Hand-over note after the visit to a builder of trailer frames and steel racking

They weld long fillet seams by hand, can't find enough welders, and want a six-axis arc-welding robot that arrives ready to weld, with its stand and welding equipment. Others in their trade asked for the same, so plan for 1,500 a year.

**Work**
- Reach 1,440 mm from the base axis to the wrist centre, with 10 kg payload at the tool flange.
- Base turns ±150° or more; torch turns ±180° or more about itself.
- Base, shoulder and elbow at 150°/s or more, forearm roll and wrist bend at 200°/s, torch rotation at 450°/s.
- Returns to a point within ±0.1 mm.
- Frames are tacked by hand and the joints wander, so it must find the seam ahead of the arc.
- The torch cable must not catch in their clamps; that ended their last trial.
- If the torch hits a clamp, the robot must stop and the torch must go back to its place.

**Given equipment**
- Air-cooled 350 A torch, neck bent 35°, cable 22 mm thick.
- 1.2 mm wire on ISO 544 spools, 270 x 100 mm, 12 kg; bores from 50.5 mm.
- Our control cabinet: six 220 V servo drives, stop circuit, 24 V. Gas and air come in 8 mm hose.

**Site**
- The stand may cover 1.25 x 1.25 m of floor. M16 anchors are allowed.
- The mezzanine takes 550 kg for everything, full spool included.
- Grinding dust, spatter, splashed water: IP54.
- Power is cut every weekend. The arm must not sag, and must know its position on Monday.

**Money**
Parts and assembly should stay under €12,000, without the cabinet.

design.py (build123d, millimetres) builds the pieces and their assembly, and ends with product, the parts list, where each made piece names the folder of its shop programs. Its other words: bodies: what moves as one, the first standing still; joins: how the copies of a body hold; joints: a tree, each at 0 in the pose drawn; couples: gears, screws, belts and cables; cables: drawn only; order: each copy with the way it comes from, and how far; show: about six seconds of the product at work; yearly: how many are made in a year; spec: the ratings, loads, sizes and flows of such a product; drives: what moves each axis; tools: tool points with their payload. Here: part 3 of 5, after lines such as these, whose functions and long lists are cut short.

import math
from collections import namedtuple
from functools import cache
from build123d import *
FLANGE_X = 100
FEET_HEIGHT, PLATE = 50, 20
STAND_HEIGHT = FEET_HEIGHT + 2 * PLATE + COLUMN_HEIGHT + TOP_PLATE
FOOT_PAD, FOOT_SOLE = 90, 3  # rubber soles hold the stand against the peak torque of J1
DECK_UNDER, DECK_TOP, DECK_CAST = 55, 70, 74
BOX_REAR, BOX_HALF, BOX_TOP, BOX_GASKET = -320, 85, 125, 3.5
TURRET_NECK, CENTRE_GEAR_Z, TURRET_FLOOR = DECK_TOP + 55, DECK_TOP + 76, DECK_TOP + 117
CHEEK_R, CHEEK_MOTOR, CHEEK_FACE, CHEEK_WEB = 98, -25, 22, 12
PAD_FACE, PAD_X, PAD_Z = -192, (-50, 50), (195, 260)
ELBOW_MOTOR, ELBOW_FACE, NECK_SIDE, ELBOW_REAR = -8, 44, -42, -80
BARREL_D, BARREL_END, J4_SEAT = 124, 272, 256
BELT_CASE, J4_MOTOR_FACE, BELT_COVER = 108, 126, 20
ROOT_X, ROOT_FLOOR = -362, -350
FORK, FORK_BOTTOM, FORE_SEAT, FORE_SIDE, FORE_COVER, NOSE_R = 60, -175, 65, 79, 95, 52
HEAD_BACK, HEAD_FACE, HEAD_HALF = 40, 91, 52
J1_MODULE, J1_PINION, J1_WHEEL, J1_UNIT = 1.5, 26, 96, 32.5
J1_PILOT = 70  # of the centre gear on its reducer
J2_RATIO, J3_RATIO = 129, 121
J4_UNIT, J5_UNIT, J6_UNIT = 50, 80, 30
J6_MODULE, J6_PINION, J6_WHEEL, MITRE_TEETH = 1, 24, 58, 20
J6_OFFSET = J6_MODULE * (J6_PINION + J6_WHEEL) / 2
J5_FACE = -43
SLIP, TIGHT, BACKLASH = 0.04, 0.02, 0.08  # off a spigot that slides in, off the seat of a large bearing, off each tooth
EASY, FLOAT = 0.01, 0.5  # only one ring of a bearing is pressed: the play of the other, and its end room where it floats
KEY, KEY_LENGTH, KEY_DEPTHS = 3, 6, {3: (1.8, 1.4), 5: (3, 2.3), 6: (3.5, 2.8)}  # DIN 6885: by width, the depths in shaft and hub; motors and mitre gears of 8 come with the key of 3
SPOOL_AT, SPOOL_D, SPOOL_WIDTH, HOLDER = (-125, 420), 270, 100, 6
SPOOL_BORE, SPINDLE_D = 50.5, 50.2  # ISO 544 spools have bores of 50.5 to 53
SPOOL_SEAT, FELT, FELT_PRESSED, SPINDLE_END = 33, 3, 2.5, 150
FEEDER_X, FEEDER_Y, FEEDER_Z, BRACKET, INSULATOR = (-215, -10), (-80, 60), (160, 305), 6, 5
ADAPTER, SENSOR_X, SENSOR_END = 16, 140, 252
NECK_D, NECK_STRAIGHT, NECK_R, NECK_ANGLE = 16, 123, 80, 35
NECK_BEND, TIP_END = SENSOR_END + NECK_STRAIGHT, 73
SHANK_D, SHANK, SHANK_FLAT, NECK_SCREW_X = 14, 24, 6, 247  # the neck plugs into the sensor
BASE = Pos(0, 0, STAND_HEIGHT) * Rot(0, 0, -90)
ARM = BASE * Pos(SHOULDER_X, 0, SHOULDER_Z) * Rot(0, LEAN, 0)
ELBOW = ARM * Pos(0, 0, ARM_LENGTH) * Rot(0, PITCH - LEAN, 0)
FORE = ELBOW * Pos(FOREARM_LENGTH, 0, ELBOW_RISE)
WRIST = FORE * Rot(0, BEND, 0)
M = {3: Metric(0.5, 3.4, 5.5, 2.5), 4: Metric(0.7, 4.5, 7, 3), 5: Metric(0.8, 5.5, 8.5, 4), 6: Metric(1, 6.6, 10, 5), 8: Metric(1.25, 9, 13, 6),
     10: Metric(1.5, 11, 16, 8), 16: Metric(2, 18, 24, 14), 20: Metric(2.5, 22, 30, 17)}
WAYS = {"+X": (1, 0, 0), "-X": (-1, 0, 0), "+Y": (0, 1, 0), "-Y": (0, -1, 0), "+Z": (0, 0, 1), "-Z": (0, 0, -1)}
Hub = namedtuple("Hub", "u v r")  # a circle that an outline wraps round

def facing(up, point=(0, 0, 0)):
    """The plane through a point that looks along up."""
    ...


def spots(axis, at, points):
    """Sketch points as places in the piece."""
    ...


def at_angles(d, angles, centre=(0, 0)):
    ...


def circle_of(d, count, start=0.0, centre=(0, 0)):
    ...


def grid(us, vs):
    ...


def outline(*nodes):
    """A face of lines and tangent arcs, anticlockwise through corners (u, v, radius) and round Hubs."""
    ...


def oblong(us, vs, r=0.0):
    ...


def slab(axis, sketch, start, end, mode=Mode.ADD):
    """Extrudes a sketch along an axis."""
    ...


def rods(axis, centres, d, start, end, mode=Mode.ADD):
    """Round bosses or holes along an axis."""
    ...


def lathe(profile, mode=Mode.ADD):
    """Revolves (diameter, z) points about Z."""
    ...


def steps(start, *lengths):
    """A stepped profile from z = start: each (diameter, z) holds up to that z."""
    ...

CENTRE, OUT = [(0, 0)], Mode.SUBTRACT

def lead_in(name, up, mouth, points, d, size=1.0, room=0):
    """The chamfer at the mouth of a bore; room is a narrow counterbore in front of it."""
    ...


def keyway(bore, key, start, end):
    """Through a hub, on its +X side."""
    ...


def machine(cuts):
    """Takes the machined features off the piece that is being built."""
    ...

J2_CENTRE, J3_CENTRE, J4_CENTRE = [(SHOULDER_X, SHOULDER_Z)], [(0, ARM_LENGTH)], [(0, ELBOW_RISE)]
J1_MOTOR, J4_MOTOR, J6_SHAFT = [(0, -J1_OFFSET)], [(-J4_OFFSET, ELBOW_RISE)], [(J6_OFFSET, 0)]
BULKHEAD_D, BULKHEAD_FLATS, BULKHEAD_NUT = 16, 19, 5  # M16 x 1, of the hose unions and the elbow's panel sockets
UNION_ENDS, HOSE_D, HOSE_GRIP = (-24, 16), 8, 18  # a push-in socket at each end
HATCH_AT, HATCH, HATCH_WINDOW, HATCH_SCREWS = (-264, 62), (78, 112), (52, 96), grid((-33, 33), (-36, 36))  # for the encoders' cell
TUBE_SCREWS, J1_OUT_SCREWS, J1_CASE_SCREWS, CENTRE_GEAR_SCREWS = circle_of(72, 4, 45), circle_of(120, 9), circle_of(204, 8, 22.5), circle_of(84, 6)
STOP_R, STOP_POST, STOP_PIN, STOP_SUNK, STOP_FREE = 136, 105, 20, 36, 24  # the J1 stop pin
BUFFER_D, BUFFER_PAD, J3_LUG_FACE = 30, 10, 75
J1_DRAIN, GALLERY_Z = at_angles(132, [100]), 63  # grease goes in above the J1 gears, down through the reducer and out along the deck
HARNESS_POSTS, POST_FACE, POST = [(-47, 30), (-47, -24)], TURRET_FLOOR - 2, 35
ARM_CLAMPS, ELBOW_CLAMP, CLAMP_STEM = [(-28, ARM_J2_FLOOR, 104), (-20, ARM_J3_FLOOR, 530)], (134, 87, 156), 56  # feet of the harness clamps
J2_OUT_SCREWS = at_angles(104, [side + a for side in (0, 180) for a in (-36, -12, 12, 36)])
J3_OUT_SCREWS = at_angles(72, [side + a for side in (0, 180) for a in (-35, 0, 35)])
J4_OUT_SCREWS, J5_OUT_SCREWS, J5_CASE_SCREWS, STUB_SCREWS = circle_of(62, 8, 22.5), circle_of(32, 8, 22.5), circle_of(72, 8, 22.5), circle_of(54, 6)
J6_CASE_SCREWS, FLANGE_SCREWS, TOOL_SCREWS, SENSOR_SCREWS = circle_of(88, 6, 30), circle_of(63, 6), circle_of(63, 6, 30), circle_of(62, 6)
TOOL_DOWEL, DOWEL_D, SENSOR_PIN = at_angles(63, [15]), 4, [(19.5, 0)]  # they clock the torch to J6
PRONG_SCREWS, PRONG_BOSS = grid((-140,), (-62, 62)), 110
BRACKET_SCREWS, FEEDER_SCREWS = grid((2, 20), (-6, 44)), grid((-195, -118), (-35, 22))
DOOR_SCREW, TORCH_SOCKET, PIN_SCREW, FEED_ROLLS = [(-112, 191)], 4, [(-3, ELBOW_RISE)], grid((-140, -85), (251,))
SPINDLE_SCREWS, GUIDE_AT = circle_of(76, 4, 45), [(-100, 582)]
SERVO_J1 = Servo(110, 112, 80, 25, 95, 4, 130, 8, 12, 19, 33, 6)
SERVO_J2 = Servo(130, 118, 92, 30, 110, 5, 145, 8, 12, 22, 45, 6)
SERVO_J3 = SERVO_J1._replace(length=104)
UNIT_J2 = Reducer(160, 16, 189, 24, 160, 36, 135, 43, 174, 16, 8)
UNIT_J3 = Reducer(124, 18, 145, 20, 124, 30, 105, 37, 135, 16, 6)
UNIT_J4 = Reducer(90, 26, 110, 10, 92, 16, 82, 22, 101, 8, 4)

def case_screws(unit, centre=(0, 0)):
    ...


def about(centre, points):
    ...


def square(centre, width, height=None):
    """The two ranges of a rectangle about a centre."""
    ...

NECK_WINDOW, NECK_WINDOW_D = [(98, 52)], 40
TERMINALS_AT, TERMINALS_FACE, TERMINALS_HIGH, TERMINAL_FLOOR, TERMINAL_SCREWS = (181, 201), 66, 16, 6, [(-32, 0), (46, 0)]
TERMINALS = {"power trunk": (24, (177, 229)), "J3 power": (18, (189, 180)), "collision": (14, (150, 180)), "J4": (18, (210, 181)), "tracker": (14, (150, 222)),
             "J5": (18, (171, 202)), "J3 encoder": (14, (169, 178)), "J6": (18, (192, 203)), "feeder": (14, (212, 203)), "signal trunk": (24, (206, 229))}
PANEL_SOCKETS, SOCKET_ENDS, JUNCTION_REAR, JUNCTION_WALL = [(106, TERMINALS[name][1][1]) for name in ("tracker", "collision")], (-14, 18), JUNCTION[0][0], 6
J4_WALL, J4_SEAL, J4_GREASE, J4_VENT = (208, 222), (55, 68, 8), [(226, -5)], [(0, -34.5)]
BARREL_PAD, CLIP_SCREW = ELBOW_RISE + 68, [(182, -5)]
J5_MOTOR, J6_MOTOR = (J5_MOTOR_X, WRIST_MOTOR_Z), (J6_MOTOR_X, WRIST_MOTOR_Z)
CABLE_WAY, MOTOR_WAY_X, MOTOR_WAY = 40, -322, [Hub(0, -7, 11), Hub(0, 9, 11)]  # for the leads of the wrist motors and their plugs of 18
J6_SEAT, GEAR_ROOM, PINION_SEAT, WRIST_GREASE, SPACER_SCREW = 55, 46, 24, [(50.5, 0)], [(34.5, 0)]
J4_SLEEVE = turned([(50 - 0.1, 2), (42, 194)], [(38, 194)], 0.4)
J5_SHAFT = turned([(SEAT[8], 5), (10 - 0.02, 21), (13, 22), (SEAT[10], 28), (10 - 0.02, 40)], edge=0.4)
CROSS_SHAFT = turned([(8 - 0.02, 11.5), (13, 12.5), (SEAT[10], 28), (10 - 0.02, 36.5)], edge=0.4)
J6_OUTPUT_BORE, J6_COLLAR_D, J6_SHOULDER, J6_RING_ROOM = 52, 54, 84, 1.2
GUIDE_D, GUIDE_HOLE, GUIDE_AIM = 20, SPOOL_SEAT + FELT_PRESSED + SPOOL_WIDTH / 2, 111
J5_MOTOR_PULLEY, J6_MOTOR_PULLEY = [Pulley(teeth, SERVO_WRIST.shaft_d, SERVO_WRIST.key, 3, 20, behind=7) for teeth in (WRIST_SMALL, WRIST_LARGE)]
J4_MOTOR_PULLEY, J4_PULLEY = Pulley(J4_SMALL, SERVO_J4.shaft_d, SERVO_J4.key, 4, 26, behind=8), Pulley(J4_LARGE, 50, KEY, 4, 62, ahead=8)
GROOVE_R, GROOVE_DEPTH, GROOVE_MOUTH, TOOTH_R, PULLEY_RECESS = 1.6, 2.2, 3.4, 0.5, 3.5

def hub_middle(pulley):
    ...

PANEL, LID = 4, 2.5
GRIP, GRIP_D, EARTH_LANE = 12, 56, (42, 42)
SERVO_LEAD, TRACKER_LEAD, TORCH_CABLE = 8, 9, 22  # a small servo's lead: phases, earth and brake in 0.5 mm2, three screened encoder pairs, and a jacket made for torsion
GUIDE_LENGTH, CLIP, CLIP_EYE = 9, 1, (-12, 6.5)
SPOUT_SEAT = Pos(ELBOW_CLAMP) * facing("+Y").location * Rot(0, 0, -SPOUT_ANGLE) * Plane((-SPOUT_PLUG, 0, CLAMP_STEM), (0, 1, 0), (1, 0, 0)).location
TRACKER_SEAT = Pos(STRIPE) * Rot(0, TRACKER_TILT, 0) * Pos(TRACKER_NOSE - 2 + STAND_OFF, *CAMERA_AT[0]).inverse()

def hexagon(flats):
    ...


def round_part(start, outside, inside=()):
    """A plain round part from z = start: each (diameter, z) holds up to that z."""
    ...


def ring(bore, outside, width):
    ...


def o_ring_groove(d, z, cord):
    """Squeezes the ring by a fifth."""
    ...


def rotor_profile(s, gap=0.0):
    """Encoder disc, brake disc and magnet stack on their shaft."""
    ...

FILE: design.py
@cache
def servo_rotor(s):
    with BuildPart() as rotor:
        profile = rotor_profile(s)
        lathe([(0, profile[0][1]), *profile, (s.shaft_d - 0.02, 0), (s.shaft_d - 0.02, s.shaft - 0.5), (s.shaft_d - 1, s.shaft), (0, s.shaft)])
        floor = s.shaft_d / 2 - KEY_DEPTHS[s.key][0]
        slab("X", outline(Hub(0, 12, s.key / 2 - 0.01), Hub(0, s.shaft - 5, s.key / 2 - 0.01)), floor, floor + s.key)
        if s.side > 100:
            rods("Z", CENTRE, 6, s.shaft - 16, s.shaft, OUT)
    return rotor.part


def input_gear(s):
    """The sun gear that comes with a cycloidal reducer, in its motor's axes; its teeth are left off"""
    with BuildPart() as gear:
        add(round_part(s.pilot + 2, [(s.shaft_d + 12, s.shaft + 4), (20, s.shaft + 18)], [(s.shaft_d, s.shaft), (6.6, s.shaft + 18)]))
        keyway(s.shaft_d, s.key, 0, s.shaft)
    return gear.part


def reducer_case(u, cord):
    with BuildPart() as case:
        add(round_part(-u.spigot, [(u.spigot_d - SLIP, 0), (u.flange_d, u.flange), (u.nose_d, u.nose)], [(u.out_d - 7, 0), (u.out_d + 0.1, 4), (u.out_d + 4.1, 10), (u.out_d + 0.1, u.nose)]))
        rods("Z", case_screws(u), M[u.screw].clear, 0, u.flange, OUT)
        o_ring_groove(u.spigot_d, -7, cord)
    return case.part


def cycloidal_carrier(u, servo, screws, grease):
    with BuildPart() as carrier:
        add(round_part(-u.spigot - 8, [(u.out_d - 14, -u.spigot), (u.out_d - 8, 0.1), (u.out_d - SLIP, 4.05), (u.out_d + 4, 9.95), (u.out_d - SLIP, u.out)]))
        rods("Z", CENTRE, servo.shaft_d + 14, -40, u.out - 16, OUT)
        rods("Z", screws, 10, u.out - 19, u.out, OUT)
        rods("Z", grease, 6, -40, u.out, OUT)
    return carrier.part


def j4_output():
    u = UNIT_J4
    with BuildPart() as cup:
        add(round_part(-24, [(74, 0.1), (u.out_d - SLIP, 4.05), (u.out_d + 4, 9.95), (u.out_d - SLIP, u.out)], [(72, -4), (65 + EASY, 3 + FLOAT), (58, 8), (52, 10), (46.5, u.out)]))
        chamfer(cup.edges().group_by(Axis.Z)[-1], 0.5)
        rods("Z", J4_OUT_SCREWS, 5, u.out - 11, u.out, OUT)
        rods("Z", J4_VENT, 2.5, -5, u.out, OUT)
    return cup.part


def j1_carrier():
    """The hollow J1 reducer stands on its carrier, z = 0 on the deck."""
    with BuildPart() as carrier:
        add(round_part(0, [(150 - SLIP, 20), (158, 50), (150 - SLIP, 68)], [(78, 45), (78.1, 68)]))
        rods("Z", J1_OUT_SCREWS, 10, 0, 19, OUT)
        add(ring(90, 95.2, 1.6), mode=OUT)  # groove for the O-ring
        rods("Z", J1_DRAIN, 6, 0, 68, OUT)  # the grease's way down, with branches from the bore and from the pin ring
        rods("Y", [(J1_DRAIN[0][0], 6)], 5, 0, J1_DRAIN[0][1], OUT)
        rods("Y", [(J1_DRAIN[0][0], 24)], 5, J1_DRAIN[0][1], 80, OUT)
        rods("Z", J1_DRAIN, 13.9, 0, 1.2, OUT)
    return carrier.part


def j1_case():
    with BuildPart() as case:
        add(round_part(8, [(182, 30), (222, 55), (182 - 2 * SLIP, 70)], [(150.1, 19.95), (158.1, 50.05), (150.1, 70)]))
        rods("Z", J1_CASE_SCREWS, 11, 30, 55, OUT)
        o_ring_groove(182, 62, 3)
    return case.part


def j1_input():
    with BuildPart() as sleeve:
        add(round_part(46, [(78, 68.1), (96, 76), (J1_PILOT - SLIP, 78.5)], [(58, 78.5)]))
        rods("Z", CENTRE_GEAR_SCREWS, 5, 68, 76, OUT)
    return sleeve.part


def j5_case():
    """The size 17 strain-wave unit, z = 0 on its output face."""
    with BuildPart() as case:
        add(round_part(2, [(64 - SLIP, 22), (80, 26)], [(50.1, 4.95), (54.1, 9.05), (50.1, 12.5), (46, 24), (58, 26)]))
        add(Pos(0, 0, 24.8) * ring(61.5, 65.5, 1.2), mode=OUT)  # groove for the O-ring
        rods("Z", J5_CASE_SCREWS, 3.4, 22, 26, OUT)
    return case.part


def j5_output():
    with BuildPart() as cup:
        add(round_part(0, [(50 - SLIP, 5), (54, 9), (50 - SLIP, 12), (45, 24.5)], [(14, 5), (43, 24.5)]))
        chamfer(cup.edges().group_by(Axis.Z)[0], 0.3)
        rods("Z", CENTRE, 22, 5, 8)
        rods("Z", CENTRE, 16 + EASY, 2.8, 8, OUT)  # for the input shaft's pilot bearing
        rods("Z", J5_OUT_SCREWS, 5.5, 0, 5, OUT)
    return cup.part


def j5_wave_generator():
    with BuildPart() as cam:
        add(round_part(11, [(18, 16), (42, 24)], [(10, 24)]))
        keyway(10, KEY, 11, 24)
        rods("X", [(0, 13.5)], 3, -10, 0, OUT)
    return cam.part


J6_BEARINGS = (J6_SEAT + 0.5, 75)  # the unit's own, one on each side of the wave generator


def j6_case():
    """The large-bore strain-wave unit, z measured from the wrist centre."""
    with BuildPart() as case:
        add(round_part(J6_SEAT, [(94 - SLIP, HEAD_FACE)], [(60, J6_BEARINGS[0]), (62, 62), (73.1, 81.95), (77.1, 87.05), (73.1, HEAD_FACE - 0.5), (76, HEAD_FACE)]))
        rods("Z", J6_CASE_SCREWS, 3, HEAD_FACE - 8, HEAD_FACE, OUT)
    return case.part


def j6_output():
    with BuildPart() as cup:
        add(round_part(62.5, [(73, 82), (77, 87), (73, HEAD_FACE)], [(71, J6_BEARINGS[1]), (62, 81), (59, 82), (J6_OUTPUT_BORE, J6_SHOULDER), (J6_COLLAR_D, HEAD_FACE)]))
        machine([lead_in("sleeve", "+Z", HEAD_FACE, CENTRE, J6_COLLAR_D, 0.5)])
        rods("Z", FLANGE_SCREWS, 3, HEAD_FACE - 8, HEAD_FACE, OUT)
        rods("Z", TOOL_DOWEL, DOWEL_D, HEAD_FACE - 6, HEAD_FACE, OUT)
    return cup.part


def j6_wave_generator():
    """On its hollow input shaft, whose end takes the gear."""
    return round_part(GEAR_ROOM + 1, [(50, J6_BEARINGS[0] + 6), (53, 63), (70.9, 71), (53, J6_BEARINGS[1]), (50, 81)], [(47, 81)])


MITRE_BACK, MITRE_SCREW_Z = 20, 16


@cache
def mitre_gear():
    """Module 1, with z = 0 at the apex of its pitch cone."""
    def section(scale):
        slant, points = math.sqrt(0.5), []
        for k in range(MITRE_TEETH):
            for height, half in ((-1.25, -0.9), (0, -0.68), (1, -0.26), (1, 0.26), (0, 0.68), (-1.25, 0.9)):
                r, z = MITRE_TEETH / 2 + height * slant, MITRE_TEETH / 2 - height * slant
                a = 2 * math.pi * k / MITRE_TEETH + half / r
                points.append(Vector(r * math.cos(a), r * math.sin(a), z) * (scale / z))
        return Wire.make_polygon(points)

    with BuildPart() as gear:
        add(Solid.make_loft([section(6), section(12)], ruled=True))
        lathe([(0, 8.2), (12.8, 8.2), (16, 6.6), (21.6, 9.2), (17, 11.5), (0, 11.5)], Mode.INTERSECT)
        rods("Z", CENTRE, 16, 11.5, MITRE_BACK)
        rods("Z", CENTRE, 8, 0, MITRE_BACK, OUT)
        keyway(8, KEY, 0, MITRE_BACK)
        rods("X", [(0, MITRE_SCREW_Z)], 3, -9, 0, OUT)
    return gear.part

# ================================================================ Bought fittings and welding kit
def levelling_foot():
    with BuildPart() as foot:
        lathe([(0, FOOT_SOLE), (FOOT_PAD, FOOT_SOLE), (FOOT_PAD, 7), (34, 18), (20, 18), (20, 115), (0, 115)])
    return foot.part


def buffer():
    return round_part(-14, [(8, 0), (BUFFER_D, BUFFER_PAD)])


def spacer_post():
    with BuildPart() as post:
        slab("Z", hexagon(10), 0, POST)
        rods("Z", CENTRE, 6, -8, 0)
        rods("Z", CENTRE, 6, POST - 12, POST, OUT)
    return post.part


def harness_clamp():
    """The harness runs along its x; the band's two halves and their screws are drawn as one ring"""
    with BuildPart() as clamp:
        add(round_part(-8, [(6, 0), (12, CLAMP_STEM - 17)]))
        rods("X", [(0, CLAMP_STEM)], 38, -8, 8)
        rods("X", [(0, CLAMP_STEM)], 32, -8, 8, OUT)
    return clamp.part


def bulkhead_connector(c):
    pins = grid([8 * k - 4 * (c.columns - 1) for k in range(c.columns)], [24 * k / (c.rows - 1) - 12 for k in range(c.rows)])
    with BuildPart() as housing:
        slab("Z", oblong(*square((0, 0), c.pitch + 10, 43), 4), 0, 4)
        slab("Z", oblong(*square((0, 0), c.window + 6, 40), 5), 4, 28)
        slab("Z", oblong(*square((0, 0), c.window - 4, 32), 3), -14, 0)
        slab("Z", oblong(*square((0, 0), c.window - 2, 32), 3), 16, 28, OUT)
        rods("Z", pins[:c.poles], 2.5, 16, 25)
        for end, side in grid((-1, 1), (-1, 1)):  # locking levers
            slab("Y", outline(Hub(end * (c.window / 2 - 18), 14, 5), Hub(end * (c.window / 2 - 8), 32, 4)), side * 19.5, side * 22.5)
        rods("Z", grid((-c.pitch / 2, c.pitch / 2), (-16, 16)), 4.5, 0, 4, OUT)
    return housing.part


def bulkhead(start, end, inside):
    """A fitting through a wall, z = 0 under its hexagon."""
    with BuildPart() as fitting:
        lathe([(0, start), *steps(start, (BULKHEAD_D, 0), (15, end)), (0, end)])
        slab("Z", hexagon(BULKHEAD_FLATS), 0, BULKHEAD_NUT)
        lathe([(0, inside[0][1]), *inside, (0, inside[-1][1])], OUT)
    return fitting.part


def hose_union():
    start, end = UNION_ENDS
    return bulkhead(start, end, steps(start, (HOSE_D + 0.1, start + HOSE_GRIP), (6, end - HOSE_GRIP), (HOSE_D + 0.1, end)))


def panel_socket():
    return bulkhead(*SOCKET_ENDS, steps(BULKHEAD_NUT + 2, (12, SOCKET_ENDS[1])))


def lead_clip():
    """The lead runs along its x."""
    with BuildPart() as clip:
        slab("Z", outline((-6, CLIP_EYE[0]), (6, CLIP_EYE[0]), Hub(0, 0, 6)), 0, CLIP)
        rods("X", [CLIP_EYE], 2 * CLIP_EYE[1] - 0.4, -6, 6)
        rods("X", [CLIP_EYE], TRACKER_LEAD, -6, 6, OUT)
        rods("Z", CENTRE, 5.3, 0, CLIP, OUT)
    return clip.part


def terminal_block():
    """A socket for each lead. Each has two keys, at an angle of its own, so that no plug fits another"""
    with BuildPart() as block:
        slab("Z", outline(*[Hub(*p, 6) for p in TERMINAL_SCREWS]), 0, 4)
        slab("Z", oblong(*square((0, -5), 82, 76), 6), 0, TERMINALS_HIGH)
        for k, (d, (x, z)) in enumerate(TERMINALS.values()):
            centre = (x - TERMINALS_AT[0], TERMINALS_AT[1] - z)
            rods("Z", [centre], d, TERMINAL_FLOOR, TERMINALS_HIGH, OUT)
            rods("Z", at_angles(d, (0, 40 + 15 * k), centre), 2, TERMINAL_FLOOR, TERMINALS_HIGH)
        rods("Z", TERMINAL_SCREWS, 4.5, 0, 4, OUT)
        rods("Z", TERMINAL_SCREWS, 9, 4, TERMINALS_HIGH, OUT)
    return block.part


def wire_feeder():
    """In the elbow's axes: louvres on the left, the door on the right."""
    with BuildPart() as feeder:
        slab("Y", oblong(FEEDER_X, FEEDER_Z, 8), FEEDER_Y[0] + 14, FEEDER_Y[1])
        for x, z in grid((FEEDER_X[0] + 22, FEEDER_X[1] - 72), range(FEEDER_Z[0] + 22, FEEDER_Z[1] - 10, 25)):
            slab("Y", outline(Hub(x, z, 5), Hub(x + 50, z, 5)), FEEDER_Y[1] - 4, FEEDER_Y[1], OUT)
        rods("Y", about((0, -30), FEED_ROLLS), 22, FEEDER_Y[0] + 6, FEEDER_Y[0] + 14)  # counter rolls and wire guide
        slab("Y", oblong((-119, -106), (226, 244), 2), FEEDER_Y[0] + 5, FEEDER_Y[0] + 14)
        rods("Y", grid(range(FEEDER_X[0] + 20, FEEDER_X[1], 55), (FEEDER_Z[0] + 6,)), 7, FEEDER_Y[0] + 12, FEEDER_Y[0] + 14)  # screws of the case
        rods("Y", grid((FEEDER_X[0] + 10, FEEDER_X[1] - 10), (FEEDER_Z[0] + 10, FEEDER_Z[1] - 10)), 7, FEEDER_Y[1], FEEDER_Y[1] + 2)
        rods("X", J4_CENTRE, 44, FEEDER_X[1], TORCH_SOCKET)
        rods("X", J4_CENTRE, 16, TORCH_SOCKET - 30, TORCH_SOCKET, OUT)  # for the torch cable's power pin
        rods("Y", PIN_SCREW, 6, -22, 0, OUT)
        for x in (-170, -55):  # hinges of the door
            slab("Z", oblong((x - 15, x + 15), (FEEDER_Y[0] + 15, FEEDER_Y[0] + 35), 3), FEEDER_Z[1], FEEDER_Z[1] + 7)
        rods("X", [(-40, 240), (20, 190), (20, 275), (20, 245), (20, 218)], 20, FEEDER_X[0] - 24, FEEDER_X[0])  # wire, current, gas, air, control
        rods("Z", FEEDER_SCREWS, 6, FEEDER_Z[0], FEEDER_Z[0] + 14, OUT)
        rods("Y", DOOR_SCREW + FEED_ROLLS, 6, FEEDER_Y[0] + 14, FEEDER_Y[0] + 26, OUT)
    return feeder.part


def feeder_door():
    with BuildPart() as door:
        slab("Y", oblong(FEEDER_X, (FEEDER_Z[0] + 12, FEEDER_Z[1]), 8), FEEDER_Y[0], FEEDER_Y[0] + 14)
        chamfer(door.edges().group_by(Axis.Y)[0], 5)
        slab("Y", oblong((-172, -53), (208, 272), 5), FEEDER_Y[0], FEEDER_Y[0] + 14, OUT)
        rods("Y", DOOR_SCREW, 20, FEEDER_Y[0] - 2, FEEDER_Y[0])
        rods("Y", DOOR_SCREW, 6.6, FEEDER_Y[0] - 2, FEEDER_Y[0] + 14, OUT)
    return door.part


def conduit_bush():
    with BuildPart() as bush:
        lathe([*steps(-10, (16, 0), (12, 20)), (8, 20), (8, 6), (3, 6), (3, 0), (5, -6), (11, -10)])
    return bush.part


def spool_reel():
    return round_part(0, [(SPOOL_D, 5), (110, SPOOL_WIDTH - 5), (SPOOL_D, SPOOL_WIDTH)], [(SPOOL_BORE, SPOOL_WIDTH)])


def sensor_mount():
    """The torch parts have z measured from the wrist centre."""
    face = FLANGE_X + ADAPTER
    with BuildPart() as mount:
        add(round_part(face - 3, [(36 - SLIP, face), (73, SENSOR_X), (50, SENSOR_X + 10)], [(26, SENSOR_X + 7), (30, SENSOR_X + 10)]))
        rods("Z", TOOL_DOWEL, DOWEL_D + 0.02, face, face + 5.5, OUT)
        rods("Z", SENSOR_PIN, DOWEL_D + 0.02, SENSOR_X + 4, SENSOR_X + 10, OUT)
        rods("Z", SENSOR_SCREWS, 4.5, face, face + 6, OUT)
        for near, far in zip(SENSOR_SCREWS, circle_of(80, 6)):
            slab("Z", outline(Hub(*near, 3.8), Hub(*far, 3.8)), face + 6, SENSOR_X, OUT)
    return mount.part


def neck_shank(play=0.0):
    """Round with one flat, which sets the way that the neck points."""
    return Face(Wire.make_circle(SHANK_D / 2 + play)) & oblong((-SHANK_D, SHANK_FLAT + play), (-SHANK_D, SHANK_D))


def collision_sensor():
    """A pilot and a pin place its collar on the mount, and its union nut draws it tight."""
    collar = SENSOR_X + 10
    with BuildPart() as sensor:
        lathe([*steps(collar - 2.5, (30 - SLIP, collar), (47, collar + 6), (40, 163)), (70, 163), (70, 182), (62, 190), (58, 190), (58, 198), (55, 199), (58, 201), (57, 216),
               (42, 220), (42, 240), (34, 243), (32, SENSOR_END), (5, SENSOR_END), (5, collar + 2), (26, collar + 2), (26, collar - 2.5)])
        rods("Z", SENSOR_PIN, DOWEL_D, collar - 5, collar)
        slab("Z", neck_shank(0.01), SENSOR_END - SHANK - 1, SENSOR_END, OUT)
        rods("X", [(0, NECK_SCREW_X)], 5, -20, 0, OUT)
    return sensor.part


NOZZLE = Pos(0, -NECK_R, NECK_BEND) * Rot(NECK_ANGLE, 0, 0) * Pos(0, NECK_R, 0)


def torch_neck():
    with BuildPart() as neck:
        slab("Z", neck_shank(), SENSOR_END - SHANK, SENSOR_END)
        rods("Z", CENTRE, NECK_D - 0.02, SENSOR_END, NECK_BEND)
        rods("Z", CENTRE, 5, SENSOR_END - SHANK, NECK_BEND, OUT)
        revolve(neck.faces().sort_by(Axis.Z)[-1], Axis((0, -NECK_R, NECK_BEND), (1, 0, 0)), NECK_ANGLE)
        add(NOZZLE * round_part(0, [(21, 14), (16, 26), (11, 44)], [(5, 34), (6, 44)]))
        add(NOZZLE * Solid.make_cylinder(1.5, 12, facing("+X", (-6, 0, 31))), mode=OUT)  # the diffuser's gas holes
    return neck.part


def gas_nozzle():
    with BuildPart() as nozzle:
        lathe([(16, 14), (22, 14), (22, 54), (17, 74), (14, 74), (18, 54), (18, 27), (16, 27)])
    return nozzle.part


# ================================================================ Places
def on(frame, up, at, point=(0, 0)):
    """The place of a piece whose z points along up."""
    return frame * facing(up, spots(up[1], at, [point])[0]).location


def each(frame, up, at, points):
    return [on(frame, up, at, p) for p in points]


def both_sides(frame, z, at):
    return [on(frame, "+Z", z, at), on(frame, "-Z", -z, at)]


def copies(piece, places):
    return [place * piece for place in places]


def set_screw(place, pulley):
    return on(place, "-X", -pulley.bore / 2 - 6, hub_middle(pulley))


def key_places(place, keys):
    return [on(place, "+X", d / 2 - KEY_DEPTHS[KEY][0], (0, z)) for d, z in keys]


def point(frame, *xyz):
    return [round(v, 4) for v in (frame * Pos(*xyz)).position] if xyz else point(frame, 0, 0, 0)


def way(frame, direction):
    return [round(v, 7) for v in ((frame * Pos(*WAYS.get(direction, direction))).position - frame.position).normalized()]


FLOOR_Z, BELT_4, BELT_Y = FEET_HEIGHT + PLATE - STAND_HEIGHT, 101, 79
HATCH_FACE, GUIDE = on(BASE, "-Y", BOX_HALF + BOX_GASKET + PANEL, HATCH_AT), on(BASE, "-Y", PAD_FACE - HOLDER, *GUIDE_AT) * Rot(0, 0, GUIDE_AIM)
SPOUT_PLACE, NECK_PLUG, FOREARM_PLUG = ELBOW * SPOUT_SEAT, on(ELBOW, "+Y", NECK_SIDE - 2, *NECK_WINDOW), on(FORE, "+Z", 41, (MOTOR_WAY_X, 0))
LEAD_GUIDE, SLEEVE_MOUTH = on(FORE, "+X", ROOT_FLOOR - GUIDE_LENGTH), on(FORE, "+X", ROOT_X + 2 - J4_SLEEVE.outer[-1][1])
LEAD_CLIPS = [on(FORE, "+Z", PRONG_BOSS, PRONG_SCREWS[0]), on(ELBOW, "+Z", BARREL_PAD, *CLIP_SCREW) * Rot(0, 0, -60)]
TRACKER_PLACE = WRIST * TRACKER_SEAT
BOARD = HATCH_FACE * Pos(0, 0, 10) * Rot(0, 0, 90)
THRUST_FACE, BASE_GRIP_X, TURRET_GRIP_Z = SPOOL_SEAT + SPOOL_WIDTH + 2 * FELT_PRESSED, -166, POST_FACE + POST + (PANEL - GRIP) / 2
PINION_1 = on(BASE, "+Z", CENTRE_GEAR_Z - 1, *J1_MOTOR)
HARNESS_CLAMPS = [*[on(ARM, "+Y", y, (x, z)) * Rot(0, 0, -90) for x, y, z in ARM_CLAMPS], on(ELBOW, "+Y", ELBOW_CLAMP[1], ELBOW_CLAMP[::2]) * Rot(0, 0, -62)]
DECK, TOOL, SPINDLE = on(BASE, "+Z", DECK_TOP), on(WRIST, "+X", 0), on(BASE, "-Y", PAD_FACE - HOLDER, SPOOL_AT)
SEAT_2, SEAT_3, SEAT_4, FACE_5 = on(BASE, "+Y", CHEEK_FACE, *J2_CENTRE), on(ELBOW, "+Y", ELBOW_FACE), on(ELBOW, "+X", J4_SEAT, *J4_CENTRE), on(FORE, "-Y", J5_FACE)
MOTOR_1, MOTOR_2, MOTOR_3 = on(BASE, "-Z", TURRET_FLOOR, *J1_MOTOR), on(BASE, "+Y", CHEEK_MOTOR, *J2_CENTRE), on(ELBOW, "+Y", ELBOW_MOTOR) * Rot(0, 0, 90)
MOTOR_4, MOTOR_5, MOTOR_6 = on(ELBOW, "-X", J4_MOTOR_FACE, *J4_MOTOR), on(FORE, "-Y", -FORE_SEAT, J5_MOTOR), on(FORE, "+Y", FORE_SEAT, J6_MOTOR)
SHAFT_4, PULLEY_4 = [on(ELBOW, "+X", x, *J4_CENTRE) * Rot(0, 0, -90) for x in (J4_MOTOR_FACE - 27, BELT_4 - 2)]
MOTOR_PULLEY_4 = on(ELBOW, "-X", BELT_4 + 11 + J4_MOTOR_PULLEY.behind, *J4_MOTOR)
BEARINGS_4 = [on(ELBOW, "+X", x, *J4_CENTRE) for x in (J4_MOTOR_FACE, J4_SEAT - 4)]
MOTOR_PULLEY_5, MOTOR_PULLEY_6 = [motor * Pos(0, 0, BELT_Y - 2 - J5_MOTOR_PULLEY.behind - FORE_SEAT) for motor in (MOTOR_5, MOTOR_6)]
MITRES = (on(WRIST, "+Y", J6_OFFSET) * Rot(0, 0, 180 / MITRE_TEETH - 180 / J6_PINION), on(WRIST, "+X", 0, *J6_SHAFT) * Rot(0, 0, 180 / J6_PINION))
SHAFT_5, CROSS, PINION_6 = FACE_5 * Pos(0, 0, 3), MITRES[0] * Pos(0, 0, MITRE_BACK - 11.5), MITRES[1] * Pos(0, 0, MITRE_BACK - 11)
PULLEY_5, PULLEY_6 = [on(place, "-Z", shape.outer[-1][1] + 0.5 + PULLEY_RECESS) for place, shape in ((SHAFT_5, J5_SHAFT), (CROSS, CROSS_SHAFT))]


# ================================================================ List of pieces
def made(folder, material, finish):
    return {"folder": folder, "material": material, "finish": finish}


def bought(name, **facts):
    return {"bought": name, **facts}


def thread(male, size, start, end, pitch=None):
    return {"male": male, "d": size, "pitch": pitch or M[size].pitch, "from": start, "to": end}


def stud(size, start, end, pitch=None):
    return [thread(True, size, [0, 0, start], [0, 0, end], pitch)]


def tapped_holes(size, points, start, end, pitch=None):
    return [thread(False, size, [*p, start], [*p, end], pitch) for p in points]


def cross_hole(size, z, outer, inner):
    return [thread(False, size, [-outer, 0, z], [-inner, 0, z])]


def shaft_end(servo):
    return tapped_holes(6, CENTRE, servo.shaft, servo.shaft - 16)


def seal(sizes, grams=8):
    return bought(f"rotary lip seal {sizes}, NBR", grams=grams, finish="black rubber", material="rubber NBR")


def toothed_belt(length):
    return bought(f"toothed belt HTD {length}-5M-9", grams=length // 25, finish="black rubber", material="rubber CR")


STEEL, SHAFT_STEEL, GEAR_STEEL, ALUMINIUM, CAST_ALUMINIUM = "mild steel S235", "steel C45", "alloy steel 42CrMo4", "aluminium 6061-T6", "aluminium A356"
BLUE, GREY, BLACK, TEAL = "#0f7fd6 paint", "#c4c6c2 paint", "black paint", "#1596a8 paint"
IN_GREASE = "shaft oil seal, "  # the shafts of the J1, J2 and J3 motors stand in the gear rooms
J1_SERVO, J2_SERVO, J3_SERVO, J4_SERVO, WRIST_SERVO = [
    f"AC servo motor 220 V {watts} W, {torque} N m, with {option}24 V brake and 17-bit absolute encoder"
    for watts, torque, option in ((1200, 4, IN_GREASE), (2000, 6.4, IN_GREASE), (750, 2.4, IN_GREASE), (200, 0.64, ""), (100, 0.32, ""))]
J1_REDUCER = f"hollow cycloidal reducer, size 50C, ratio {J1_UNIT}, with main bearings and oil seal"
J2_REDUCER = f"cycloidal reducer, size 80N, ratio {J2_RATIO}, with main bearings and oil seal"
J3_REDUCER = f"cycloidal reducer, size 20E, ratio {J3_RATIO}, with main bearings and oil seal"
# The units of J4 and J6 are made to order for the wrist's bore; their sizes follow the housings
J4_REDUCER = f"large-bore strain wave reducer, flange 110, ratio {J4_UNIT}, with crossed roller bearing and oil seal"
J5_REDUCER = f"strain wave reducer, size 17, ratio {J5_UNIT}, with crossed roller bearing"
J6_REDUCER = f"large-bore strain wave reducer, case 94, ratio {J6_UNIT}, with crossed roller bearing and a hollow input shaft in two 6710 ball bearings"
SENSOR, FEEDER, SPOOL = "torch collision sensor with 24 V break contact", "four-roll wire feeder 24 V 80 W with gas valve", "spool of 1.2 mm MIG wire, 270 x 100"
BUFFER = bought(f"urethane buffer {BUFFER_D} x {BUFFER_PAD} on a steel plate, stud M8", grams=25, finish="black plastic", threads=stud(8, 0, -14))
LEVELLER = f"levelling foot M20 x 100, pad {FOOT_PAD}, with bonded anti-slip sole"
KEY_3 = bought(f"parallel key DIN 6885 A, {KEY} x {KEY} x {KEY_LENGTH}", grams=0.4, finish="steel")
LOCK_NUT = bought(f"lock nut M16 x 1, {BULKHEAD_FLATS} across flats", grams=5, finish="brass", threads=tapped_holes(BULKHEAD_D, CENTRE, 0, BULKHEAD_NUT, 1))
FEEDER_THREADS = [*tapped_holes(6, FEEDER_SCREWS, FEEDER_Z[0], FEEDER_Z[0] + 14), *[thread(False, 6, *[spots("Y", FEEDER_Y[0] + y, [p])[0] for y in (14, 26)]) for p in DOOR_SCREW + FEED_ROLLS],
                  thread(False, 6, *[spots("Y", y, PIN_SCREW)[0] for y in (-22, -8)])]
NECK_THREADS = [thread(True, 16, point(NOZZLE, 0, 0, 14), point(NOZZLE, 0, 0, 26), 1), thread(False, 6, point(NOZZLE, 0, 0, 44), point(NOZZLE, 0, 0, 34))]

PIECES = {
    # stand
    "Floor plate": made("floor_plate", STEEL, "#55585a paint"),
    "Levelling foot": bought(LEVELLER, grams=580, finish="zinc steel", threads=stud(20, 18, 115)),
    "Foot sole": bought(LEVELLER, grams=20, finish="black rubber", material="rubber NBR"),
    "Foot nut": bought("ISO4032 M20"),
    "Pedestal foot": made("pedestal_foot", STEEL, GREY),
    "Pedestal column": made("pedestal_column", STEEL, GREY),
    "Pedestal top": made("pedestal_top", STEEL, GREY),
    "Pedestal bolt": bought("ISO4762 M16x40", finish="blackened steel"),
    # base
    "Base": made("base", "cast iron", BLUE),
    "Foot bolt": bought("ISO4762 M16x45", finish="blackened steel"),
    "Foot washer": bought("ISO7089 M16"),
    "Foot dowel": bought("ISO2338 10x30"),
    "Panel gasket": made("panel_gasket", "foam", "black rubber"),
    "Connector plate": made("connector_plate", STEEL, BLUE),
    "Connector plate screw": bought("ISO4762 M4x14", finish="blackened steel"),
    "Base connector": bought("heavy-duty power connector, size 24B bulkhead housing, 46 poles and earth, 500 V 16 A", grams=380, finish="light grey paint"),
    "Signal connector": bought("heavy-duty signal connector, size 10B screened bulkhead housing, 42 poles and earth, 250 V 10 A", grams=220, finish="light grey paint"),
    "Connector screw": bought("ISO4762 M4x8", finish="blackened steel"),
    "Welding socket": bought("insulated welding cable panel socket 35-50, 400 A", grams=110, finish="black plastic", threads=stud(20, 0, -26)),
    "Socket nut": bought("ISO4032 M20"),
    "Gas fitting": bought("bulkhead push-in union for 8 mm hose, M16 x 1", grams=35, finish="brass", threads=stud(BULKHEAD_D, 0, UNION_ENDS[0], 1)),
    "Fitting nut": LOCK_NUT,
    "Sight plug": bought("ISO4026 M6x8", finish="blackened steel"),
    "Earth lug": bought("toothed ring terminal M5, 4 mm2", grams=1, finish="brass"),
    "Earth screw": bought("ISO4762 M5x8", finish="blackened steel"),
    "Base grip": made("base_grip", "rubber NBR", "black rubber"),
    "Deck plug": bought("ISO4026 M8x10", finish="blackened steel"),
    "Hatch gasket": made("hatch_gasket", "foam", "black rubber"),
    "Battery hatch": made("battery_hatch", STEEL, BLUE),
    "Hatch screw": bought("ISO4762 M4x14", finish="blackened steel"),
    "Board standoff": bought("STANDOFF M3x10"),
    "Battery board": made("battery_board", "FR4", "green plastic"),
    "Board screw": bought("ISO4762 M3x8", finish="blackened steel"),
    # J1
    "J1 carrier": bought(J1_REDUCER, grams=7600, finish="steel", threads=tapped_holes(10, J1_OUT_SCREWS, 0, 19)),
    "J1 case": bought(J1_REDUCER, grams=6400, finish="steel"),
    "J1 input": bought(J1_REDUCER, grams=600, finish="steel", threads=tapped_holes(5, CENTRE_GEAR_SCREWS, 76, 68.1)),
    "J1 O ring": bought("ORING 177x3"),
    "J1 carrier screw": bought("ISO4762 M10x30", finish="blackened steel"),
    "J1 case screw": bought("ISO4762 M10x40", finish="blackened steel"),
    "Cable tube": made("cable_tube", SHAFT_STEEL, "blackened steel"),
    "Tube screw": bought("ISO4762 M5x12", finish="blackened steel"),
    "Tube O ring": bought("ORING 56x2"),
    "Deck O ring": bought("ORING 90x2"),
    "Drain O ring": bought("ORING 10x1.5"),
    "J1 outlet plug": bought("ISO4026 M10x10", finish=BLUE),
    "Tube grommet": bought("end grommet for a 56 tube", grams=6, finish="black rubber", material="rubber NBR"),
    "Centre gear": made("centre_gear", GEAR_STEEL, "steel"),
    "Centre gear screw": bought("ISO4762 M5x14", finish="blackened steel"),
    "Centre bearing inner": bought("deep-groove ball bearing 6813, 65 x 85 x 10", grams=65, finish="steel"),
    "Centre bearing outer": bought("deep-groove ball bearing 6813, 65 x 85 x 10", grams=65, finish="steel"),
    "Tube seal": seal("56 x 72 x 8"),
    "J1 stop pin": bought(f"hardened dowel pin ISO 8734, {STOP_PIN} m6 x {STOP_SUNK + STOP_FREE}", grams=146, finish="steel"),
    "J1 buffer": bought(f"urethane sleeve {STOP_PIN} x {BUFFER_D} x {STOP_FREE}", grams=11, finish="black plastic"),
    "Turret": made("turret", "ductile iron", BLUE),
    "J1 motor": bought(J1_SERVO, grams=4900, finish="black paint"),
    "J1 rotor": bought(J1_SERVO, grams=1500, finish="steel", threads=shaft_end(SERVO_J1)),
    "J1 motor screw": bought("ISO4762 M8x25", finish="blackened steel"),
    "J1 pinion": made("j1_pinion", GEAR_STEEL, "steel"),
    "Pinion washer": bought("ISO 7094 M6 large washer", grams=5, finish="zinc steel"),
    "Pinion screw": bought("ISO4762 M6x14", finish="blackened steel"),
    "Pinion set screw": bought("ISO4026 M5x6", finish="blackened steel"),
    "J1 motor O ring": bought("ORING 95x2"),
    "J1 grease plug": bought("ISO4026 M6x8", finish="blackened steel"),
    "Harness post": bought("hexagon spacer M6 x 35, male and female, steel", grams=22, finish="zinc steel", threads=stud(6, 0, -8) + tapped_holes(6, CENTRE, POST, POST - 12)),
    "Harness plate": made("harness_plate", STEEL, "zinc steel"),
    "Harness plate screw": bought("ISO4762 M6x12", finish="blackened steel"),
    "Turret grip": made("turret_grip", "rubber NBR", "black rubber"),
    "Turret lid": made("turret_lid", STEEL, BLACK),
    "Turret lid screw": bought("ISO7380 M5x10", finish="blackened steel"),
    # J2
    "J2 case": bought(J2_REDUCER, grams=4300, finish=BLUE),
    "J2 carrier": bought(J2_REDUCER, grams=4900, finish="steel", threads=tapped_holes(10, J2_OUT_SCREWS, UNIT_J2.out, UNIT_J2.out - 19)),
    "J2 input": bought(J2_REDUCER, grams=200, finish="steel"),
    "J2 O ring": bought("ORING 155x3"),
    "J2 case screw": bought("ISO4762 M8x40", finish=BLUE),
    "J2 motor": bought(J2_SERVO, grams=6000, finish="black paint"),
    "J2 rotor": bought(J2_SERVO, grams=2200, finish="steel", threads=shaft_end(SERVO_J2)),
    "J2 motor O ring": bought("ORING 110x2"),
    "J2 input screw": bought("ISO4762 M6x30", finish="blackened steel"),
    "J2 motor screw": bought("ISO4762 M8x25", finish="blackened steel"),
    "Lower arm": made("lower_arm", "ductile iron", BLUE),
    "J2 carrier screw": bought("ISO4762 M10x35", finish=BLUE),
    "J2 grease plug": bought("ISO4026 M6x8", finish="blackened steel"),
    "J2 buffer": BUFFER,
    "J2 vent plug": bought("ISO4026 M6x8", finish="blackened steel"),
    "Grease O ring": bought("ORING 10x1.5"),
    "Harness clamp": bought("rubber-lined cable clamp 32 on a stem, stud M6", grams=70, finish="zinc steel", threads=stud(6, 0, -8)),
    # J3
    "J3 case": bought(J3_REDUCER, grams=2100, finish=BLUE),
    "J3 carrier": bought(J3_REDUCER, grams=2400, finish="steel", threads=tapped_holes(10, J3_OUT_SCREWS, UNIT_J3.out, UNIT_J3.out - 19)),
    "J3 input": bought(J3_REDUCER, grams=200, finish="steel"),
    "J3 O ring": bought("ORING 119x3"),
    "J3 case screw": bought("ISO4762 M6x35", finish=BLUE),
    "J3 motor": bought(J3_SERVO, grams=3300, finish="black paint"),
    "J3 rotor": bought(J3_SERVO, grams=1100, finish="steel", threads=shaft_end(SERVO_J3)),
    "J3 motor O ring": bought("ORING 95x2"),
    "J3 input screw": bought("ISO4762 M6x30", finish="blackened steel"),
    "J3 motor screw": bought("ISO4762 M8x25", finish="blackened steel"),
    "Elbow housing": made("elbow_housing", CAST_ALUMINIUM, BLUE),
    "J3 carrier screw": bought("ISO4762 M10x30", finish=BLUE),
    "J3 grease plug": bought("ISO4026 M6x8", finish="blackened steel"),
    "J3 buffer": BUFFER,
    "J3 vent plug": bought("ISO4026 M6x8", finish="blackened steel"),
    # J4
    "J4 case": bought(J4_REDUCER, grams=700, finish="steel"),
    "J4 output": bought(J4_REDUCER, grams=600, finish="steel", threads=tapped_holes(5, J4_OUT_SCREWS, UNIT_J4.out, UNIT_J4.out - 11)),
    "J4 wave generator": bought(J4_REDUCER, grams=160, finish="steel"),
    "J4 O ring": bought("ORING 87x2"),
    "J4 case screw": bought("ISO4762 M4x20", finish="blackened steel"),
    "J4 shaft": made("j4_shaft", SHAFT_STEEL, "blackened steel"),
    "J4 key": KEY_3,
    "J4 bearing inner": bought("deep-groove ball bearing 6810-2RS, 50 x 65 x 7", grams=26, finish="steel"),
    "J4 bearing outer": bought("deep-groove ball bearing 6810-2RS, 50 x 65 x 7", grams=26, finish="steel"),
    "J4 circlip": bought("circlip DIN 471, 50 x 2", grams=10, finish="blackened steel", material="spring steel"),
    "J4 retainer": made("j4_retainer", STEEL, "zinc steel"),
    "Retainer screw": bought("ISO4762 M3x8", finish="blackened steel"),
    "J4 shaft seal": seal("50 x 58 x 4"),
    "J4 grease seal": seal("55 x 68 x 8"),
    "J4 grease plug": bought("ISO4026 M6x8", finish="blackened steel"),
    "J4 vent O ring": bought("ORING 7x1.5"),
    "J4 vent plug": bought("ISO4026 M6x8", finish="blackened steel"),
    "Access plug": bought("ISO4026 M8x8", finish=BLUE),
    "J4 pulley": made("j4_pulley", ALUMINIUM, "aluminium"),
    "J4 pulley screw": bought("ISO4026 M4x6", finish="blackened steel"),
    "J4 motor pulley": made("j4_motor_pulley", ALUMINIUM, "aluminium"),
    "J4 motor pulley screw": bought("ISO4026 M4x6", finish="blackened steel"),
    "J4 belt": toothed_belt(400),
    "J4 motor": bought(J4_SERVO, grams=1050, finish="black paint"),
    "J4 rotor": bought(J4_SERVO, grams=300, finish="steel"),
    "J4 motor plate": made("j4_motor_plate", STEEL, "zinc steel"),
    "J4 plate gasket": made("j4_plate_gasket", "rubber NBR", "black rubber"),
    "J4 motor screw": bought("ISO4762 M4x10", finish="blackened steel"),
    "J4 plate screw": bought("ISO4762 M4x12", finish="blackened steel"),
    "Belt gasket": made("belt_gasket", "rubber NBR", "black rubber"),
    "Belt cover seal": seal("42 x 52 x 4"),
    "Belt cover": made("belt_cover", CAST_ALUMINIUM, BLUE),
    "Belt cover screw": bought("ISO4762 M4x16", finish="blackened steel"),
    "Terminal block": bought("plug-in terminal block with ten coded, sealed sockets, 32 poles of 250 V 10 A and 40 screened signal poles, IP65", grams=140, finish="green plastic"),
    "Panel socket": bought("coded circular panel socket on a plugged pigtail, 8 pins, 30 V 2 A, M16 x 1, IP67", grams=25, finish="chrome", threads=stud(BULKHEAD_D, 0, SOCKET_ENDS[0], 1)),
    "Panel socket nut": LOCK_NUT,
    "Terminal screw": bought("ISO4762 M4x10", finish="blackened steel"),
    "Neck grommet": made("neck_grommet", "rubber NBR", "black rubber"),
    "Spout grommet": made("spout_grommet", "rubber NBR", "black rubber"),
    "Junction gasket": made("junction_gasket", "rubber NBR", "black rubber"),
    "Junction cover": made("junction_cover", CAST_ALUMINIUM, BLUE),
    "Junction screw": bought("ISO4762 M4x20", finish="blackened steel"),
    "J4 sleeve": made("j4_sleeve", ALUMINIUM, "aluminium"),
    "Forearm": made("forearm", CAST_ALUMINIUM, BLUE),
    "Forearm screw": bought("ISO4762 M5x20", finish=BLUE),
    "Forearm grommet": made("forearm_grommet", "rubber NBR", "black rubber"),
    "Lead guide": made("lead_guide", "rubber NBR", "black rubber"),
    "Sleeve bush": bought("flanged cable bush 36 x 38 x 12, PTFE", grams=4, finish="white plastic", material="PTFE"),
    "Lead clip": bought("rubber-lined P-clip 9, for M5", grams=5, finish="blackened steel"),
    "Clip screw": bought("ISO7380 M5x8", finish="blackened steel"),
    "Prong screw": bought("ISO7380 M5x8", finish=BLUE),
    "Zero plug": bought("push-in sealing plug for a 6 hole", grams=0.3, finish="black plastic", material="LDPE"),
    # wrist motors and belts
    "Wrist motor": bought(WRIST_SERVO, grams=560, finish="black paint"),
    "Wrist rotor": bought(WRIST_SERVO, grams=140, finish="steel"),
    "Wrist motor plate": made("wrist_motor_plate", STEEL, "zinc steel"),
    "J5 motor screw": bought("ISO4762 M4x10", finish="blackened steel"),
    "J5 plate screw": bought("ISO4762 M4x12", finish="blackened steel"),
    "J6 motor screw": bought("ISO4762 M4x10", finish="blackened steel"),
    "J6 plate screw": bought("ISO4762 M4x12", finish="blackened steel"),
    "Small pulley": made("small_pulley", ALUMINIUM, "aluminium"),
    "Large pulley": made("large_pulley", ALUMINIUM, "aluminium"),
    "Small pulley screw": bought("ISO7380 M4x8", finish="blackened steel"),
    "Large pulley screw": bought("ISO7380 M4x8", finish="blackened steel"),
    "Pulley washer": bought("ISO 7093 M4 large washer", grams=0.8, finish="zinc steel"),
    "Pulley shim": bought("ground shim ring 10 x 13 x 0.5", grams=0.2, finish="steel"),
    "J5 motor pulley": made("j5_motor_pulley", ALUMINIUM, "aluminium"),
    "J6 motor pulley": made("j6_motor_pulley", ALUMINIUM, "aluminium"),
    "Motor pulley screw": bought("ISO4026 M3x6", finish="blackened steel"),
    "J5 belt": toothed_belt(575),
    "J6 belt": toothed_belt(700),
    "Cover gasket": made("cover_gasket", "rubber NBR", "black rubber"),
    "Right cover": made("right_cover", CAST_ALUMINIUM, BLUE),
    "Left cover": made("left_cover", CAST_ALUMINIUM, BLUE),
    "Right cover screw": bought("ISO4762 M4x12", finish="blackened steel"),
    "Left cover screw": bought("ISO4762 M4x12", finish="blackened steel"),
    # J5
    "J5 case": bought(J5_REDUCER, grams=330, finish="steel"),
    "J5 output": bought(J5_REDUCER, grams=170, finish="steel"),
    "J5 wave generator": bought(J5_REDUCER, grams=90, finish="steel", threads=cross_hole(3, 13.5, 9, 5)),
    "J5 output screw": bought("ISO4762 M5x16", finish="blackened steel"),
    "J5 shaft": made("j5_shaft", SHAFT_STEEL, "steel"),
    "J5 shaft screw": bought("ISO4026 M3x4", finish="blackened steel"),
    "J5 key": KEY_3,
    "J5 cap": made("j5_cap", ALUMINIUM, "aluminium"),
    "J5 O ring": bought("ORING 62x1.5"),
    "J5 shaft seal": seal("13 x 19 x 3", 1),
    "J5 seal sleeve": bought("hardened and ground seal sleeve 10 x 13 x 4", grams=1.7, finish="steel"),
    "J5 grease plug": bought("ISO4026 M6x8", finish=BLUE),
    "J5 vent plug": bought("ISO4026 M5x6", finish="blackened steel"),
    "J5 input bearing inner": bought("BEARING 6900"),
    "J5 input bearing outer": bought("BEARING 6900"),
    "J5 pilot bearing inner": bought("BEARING 688"),
    "J5 pilot bearing outer": bought("BEARING 688"),
    "J5 case screw": bought("ISO4762 M3x14", finish="blackened steel"),
    "J5 seal": seal("64 x 76 x 6"),
    "Wrist body": made("wrist_body", CAST_ALUMINIUM, BLUE),
    "Wrist stub": made("wrist_stub", SHAFT_STEEL, "blackened steel"),
    "Stub screw": bought("ISO4762 M3x10", finish="blackened steel"),
    "Stub bearing inner": bought("deep-groove ball bearing 6707-2RS, 35 x 44 x 5", grams=7, finish="steel"),
    "Stub bearing outer": bought("deep-groove ball bearing 6707-2RS, 35 x 44 x 5", grams=8, finish="steel"),
    "Stub seal": seal("35 x 45 x 4", 4),
    # J6
    "Cross shaft": made("cross_shaft", SHAFT_STEEL, "steel"),
    "Cross key": KEY_3,
    "Cross bearing inner": bought("deep-groove ball bearing 6900-2RS, 10 x 22 x 6", grams=4, finish="steel"),
    "Cross bearing outer": bought("deep-groove ball bearing 6900-2RS, 10 x 22 x 6", grams=6, finish="steel"),
    "Cross shaft seal": seal("13 x 19 x 3", 1),
    "Cross seal sleeve": bought("hardened and ground seal sleeve 10 x 13 x 3.5", grams=1.5, finish="steel"),
    "Mitre grease plug": bought("ISO4026 M6x8", finish=BLUE),
    "Mitre gear": bought("mitre gear, module 1, 20 teeth, hardened and ground steel, with keyway", grams=14, finish="steel", threads=cross_hole(3, MITRE_SCREW_Z, 8, 4)),
    "Mitre screw": bought("ISO4026 M3x4", finish="blackened steel"),
    "J6 pinion": made("j6_pinion", GEAR_STEEL, "steel"),
    "Pinion key": KEY_3,
    "Pinion bearing inner": bought("BEARING 6000"),
    "Pinion bearing outer": bought("BEARING 6000"),
    "Pinion spacer": made("pinion_spacer", SHAFT_STEEL, "steel"),

    "Spacer screw": bought("ISO4026 M4x4", finish="blackened steel"),
    "J6 gear": made("j6_gear", GEAR_STEEL, "steel"),
    "J6 case": bought(J6_REDUCER, grams=700, finish="steel", threads=tapped_holes(3, J6_CASE_SCREWS, HEAD_FACE, HEAD_FACE - 8)),
    "J6 output": bought(J6_REDUCER, grams=270, finish="steel", threads=tapped_holes(3, FLANGE_SCREWS, HEAD_FACE, HEAD_FACE - 8)),
    "J6 wave generator": bought(J6_REDUCER, grams=180, finish="steel"),
    "J6 input bearing inner": bought(J6_REDUCER, grams=17, finish="steel"),
    "J6 input bearing outer": bought(J6_REDUCER, grams=17, finish="steel"),
    "J6 sleeve": made("j6_sleeve", SHAFT_STEEL, "blackened steel"),
    "J6 O ring": bought("ORING 50x1.5"),
    "Hose bush": bought("ribbed cable bush for a 44 bore, nitrile", grams=9, finish="black rubber", material="rubber NBR"),
    "Sleeve seal": seal("46 x 53 x 4"),
    "Wrist plate": made("wrist_plate", STEEL, "blackened steel"),
    "Flange seal": seal("72 x 78 x 4"),
    "Wrist plate screw": bought("ISO10642 M5x16", finish="blackened steel"),
    "J6 case screw": bought("ISO10642 M3x10", finish="blackened steel"),
    "Wrist grease plug": bought("ISO4026 M6x8", finish="blackened steel"),
    "Tool flange": made("tool_flange", SHAFT_STEEL, "blackened steel"),
    "Flange screw": bought("ISO4762 M3x12", finish="blackened steel"),
    "Flange dowel": bought("ISO2338 4x20"),
    # torch
    "Torch adapter": made("torch_adapter", ALUMINIUM, "aluminium"),
    "Adapter screw": bought("ISO4762 M4x16", finish="blackened steel"),
    "Adapter dowel": bought("ISO2338 4x12"),
    "Sensor mount": bought("torch mount flange for a hollow wrist", grams=200, finish="black plastic", threads=stud(50, SENSOR_X, SENSOR_X + 10, 1.5)),
    "Sensor screw": bought("ISO4762 M4x14", finish="blackened steel"),
    "Collision sensor": bought(SENSOR, grams=560, finish="black plastic", threads=cross_hole(5, NECK_SCREW_X, 16, SHANK_D / 2)),
    "Union nut": bought(SENSOR, grams=90, finish="black plastic", threads=tapped_holes(50, CENTRE, SENSOR_X + 0.5, SENSOR_X + 12, 1.5)),
    "Sensor ring": bought(SENSOR, grams=15, finish="#d8203c paint"),
    "Torch neck": bought("MIG torch neck, 35 degrees, air-cooled, 350 A, with keyed shank, liner and diffuser", grams=320, finish="black plastic", threads=NECK_THREADS),
    "Neck screw": bought("ISO4026 M5x8", finish="blackened steel"),
    "Contact tip": bought("contact tip M6 for 1.2 mm wire", grams=10, finish="copper", threads=stud(6, 44, 36)),
    "Gas nozzle": bought("gas nozzle, 14 mm, nickel-plated copper", grams=65, finish="chrome", threads=tapped_holes(16, CENTRE, 14, 27, 1)),
    # seam tracker
    "Tracker clamp": made("tracker_clamp", ALUMINIUM, BLACK),
    "Pinch screw": bought("ISO4762 M4x25", finish="blackened steel"),
    "Tracker bracket": made("tracker_bracket", ALUMINIUM, "aluminium"),
    "Tracker bracket screw": bought("ISO4762 M4x12", finish="blackened steel"),
    "Tracker case": made("tracker_case", ALUMINIUM, TEAL),
    "Tracker screw": bought("ISO4762 M4x12", finish="blackened steel"),
    "Tracker lid": made("tracker_lid", ALUMINIUM, TEAL),
    "Tracker lid screw": bought("ISO7380 M3x8", finish="blackened steel"),
    "Line laser": bought("line laser module 660 nm, 24 V 0.5 W", grams=12, finish="brass"),
    "Tracker camera": bought("CMOS camera module with lens for 110 to 160 mm, filter and processor, 24 V 3 W", grams=20, finish="black plastic"),
    "Tracker window": bought("protective glass 17.6 x 49.6 x 2", grams=3, finish="clear", material="glass"),
    "Window guard": made("window_guard", STEEL, "blackened steel"),
    "Guard screw": bought("ISO7380 M3x6", finish="blackened steel"),
    "Tracker plug": bought("circular connector, 8 pins, 30 V 2 A", grams=25, finish="chrome", threads=stud(10, 0, -10)),
    # wire feeder
    "Feeder bracket": made("feeder_bracket", STEEL, BLACK),
    "Feeder bracket screw": bought("ISO4762 M8x16", finish="blackened steel"),
    "Feeder insulator": made("feeder_insulator", "acetal (POM)", "black plastic"),
    "Wire feeder": bought(FEEDER, grams=5480, finish="#2b2d30 paint", threads=FEEDER_THREADS),
    "Feeder door": bought(FEEDER, grams=250, finish="#d8402c paint"),
    "Feed roll": bought("feed roll 36 x 6.6 x 8 for 1.2 mm wire", grams=60, finish="steel"),
    "Feed roll screw": bought("ISO7380 M6x16", finish="steel"),
    "Door screw": bought("ISO4762 M6x25", finish="blackened steel"),
    "Feeder bush": bought("insulating shoulder bush M6, glass-filled", grams=1, finish="black plastic", material="PA6-GF30"),
    "Feeder screw": bought("ISO4762 M6x20", finish="blackened steel"),
    "Torch plug": bought("power pin of a through-arm torch cable, 350 A, in a 32 sleeve", grams=110, finish="black plastic"),
    "Torch plug screw": bought("ISO4026 M6x12", finish="blackened steel"),
    # spool
    "Spool holder": made("spool_holder", STEEL, BLACK),
    "Holder screw": bought("ISO4762 M10x20", finish="blackened steel"),
    "Conduit bush": bought("insulating push-in bush for 8 wire conduit, with a ceramic bell mouth", grams=6, finish="black plastic"),
    "Wire guide": made("wire_guide", SHAFT_STEEL, "blackened steel"),
    "Guide screw": bought("ISO4762 M8x16", finish="blackened steel"),
    "Spool spindle": made("spool_spindle", ALUMINIUM, BLACK),
    "Spindle screw": bought("ISO4762 M6x14", finish="blackened steel"),
    "Drag washer": made("drag_washer", "felt", "dark grey felt"),
    "Spool reel": bought(SPOOL, grams=700, finish="#77727a plastic", material="PS"),
    "Welding wire": bought(SPOOL, grams=12000, finish="copper"),
    "Thrust washer": bought("shim washer DIN 988, 52 x 65 x 2", grams=19, finish="steel"),
    "Spool spring": bought("wave spring 53 x 62, free length 22, 48 N at 10", grams=15, finish="steel"),
    "Spool cap": made("spool_cap", ALUMINIUM, BLACK),
    "Spool cap screw": bought("ISO4762 M10x30", finish="blackened steel"),
}
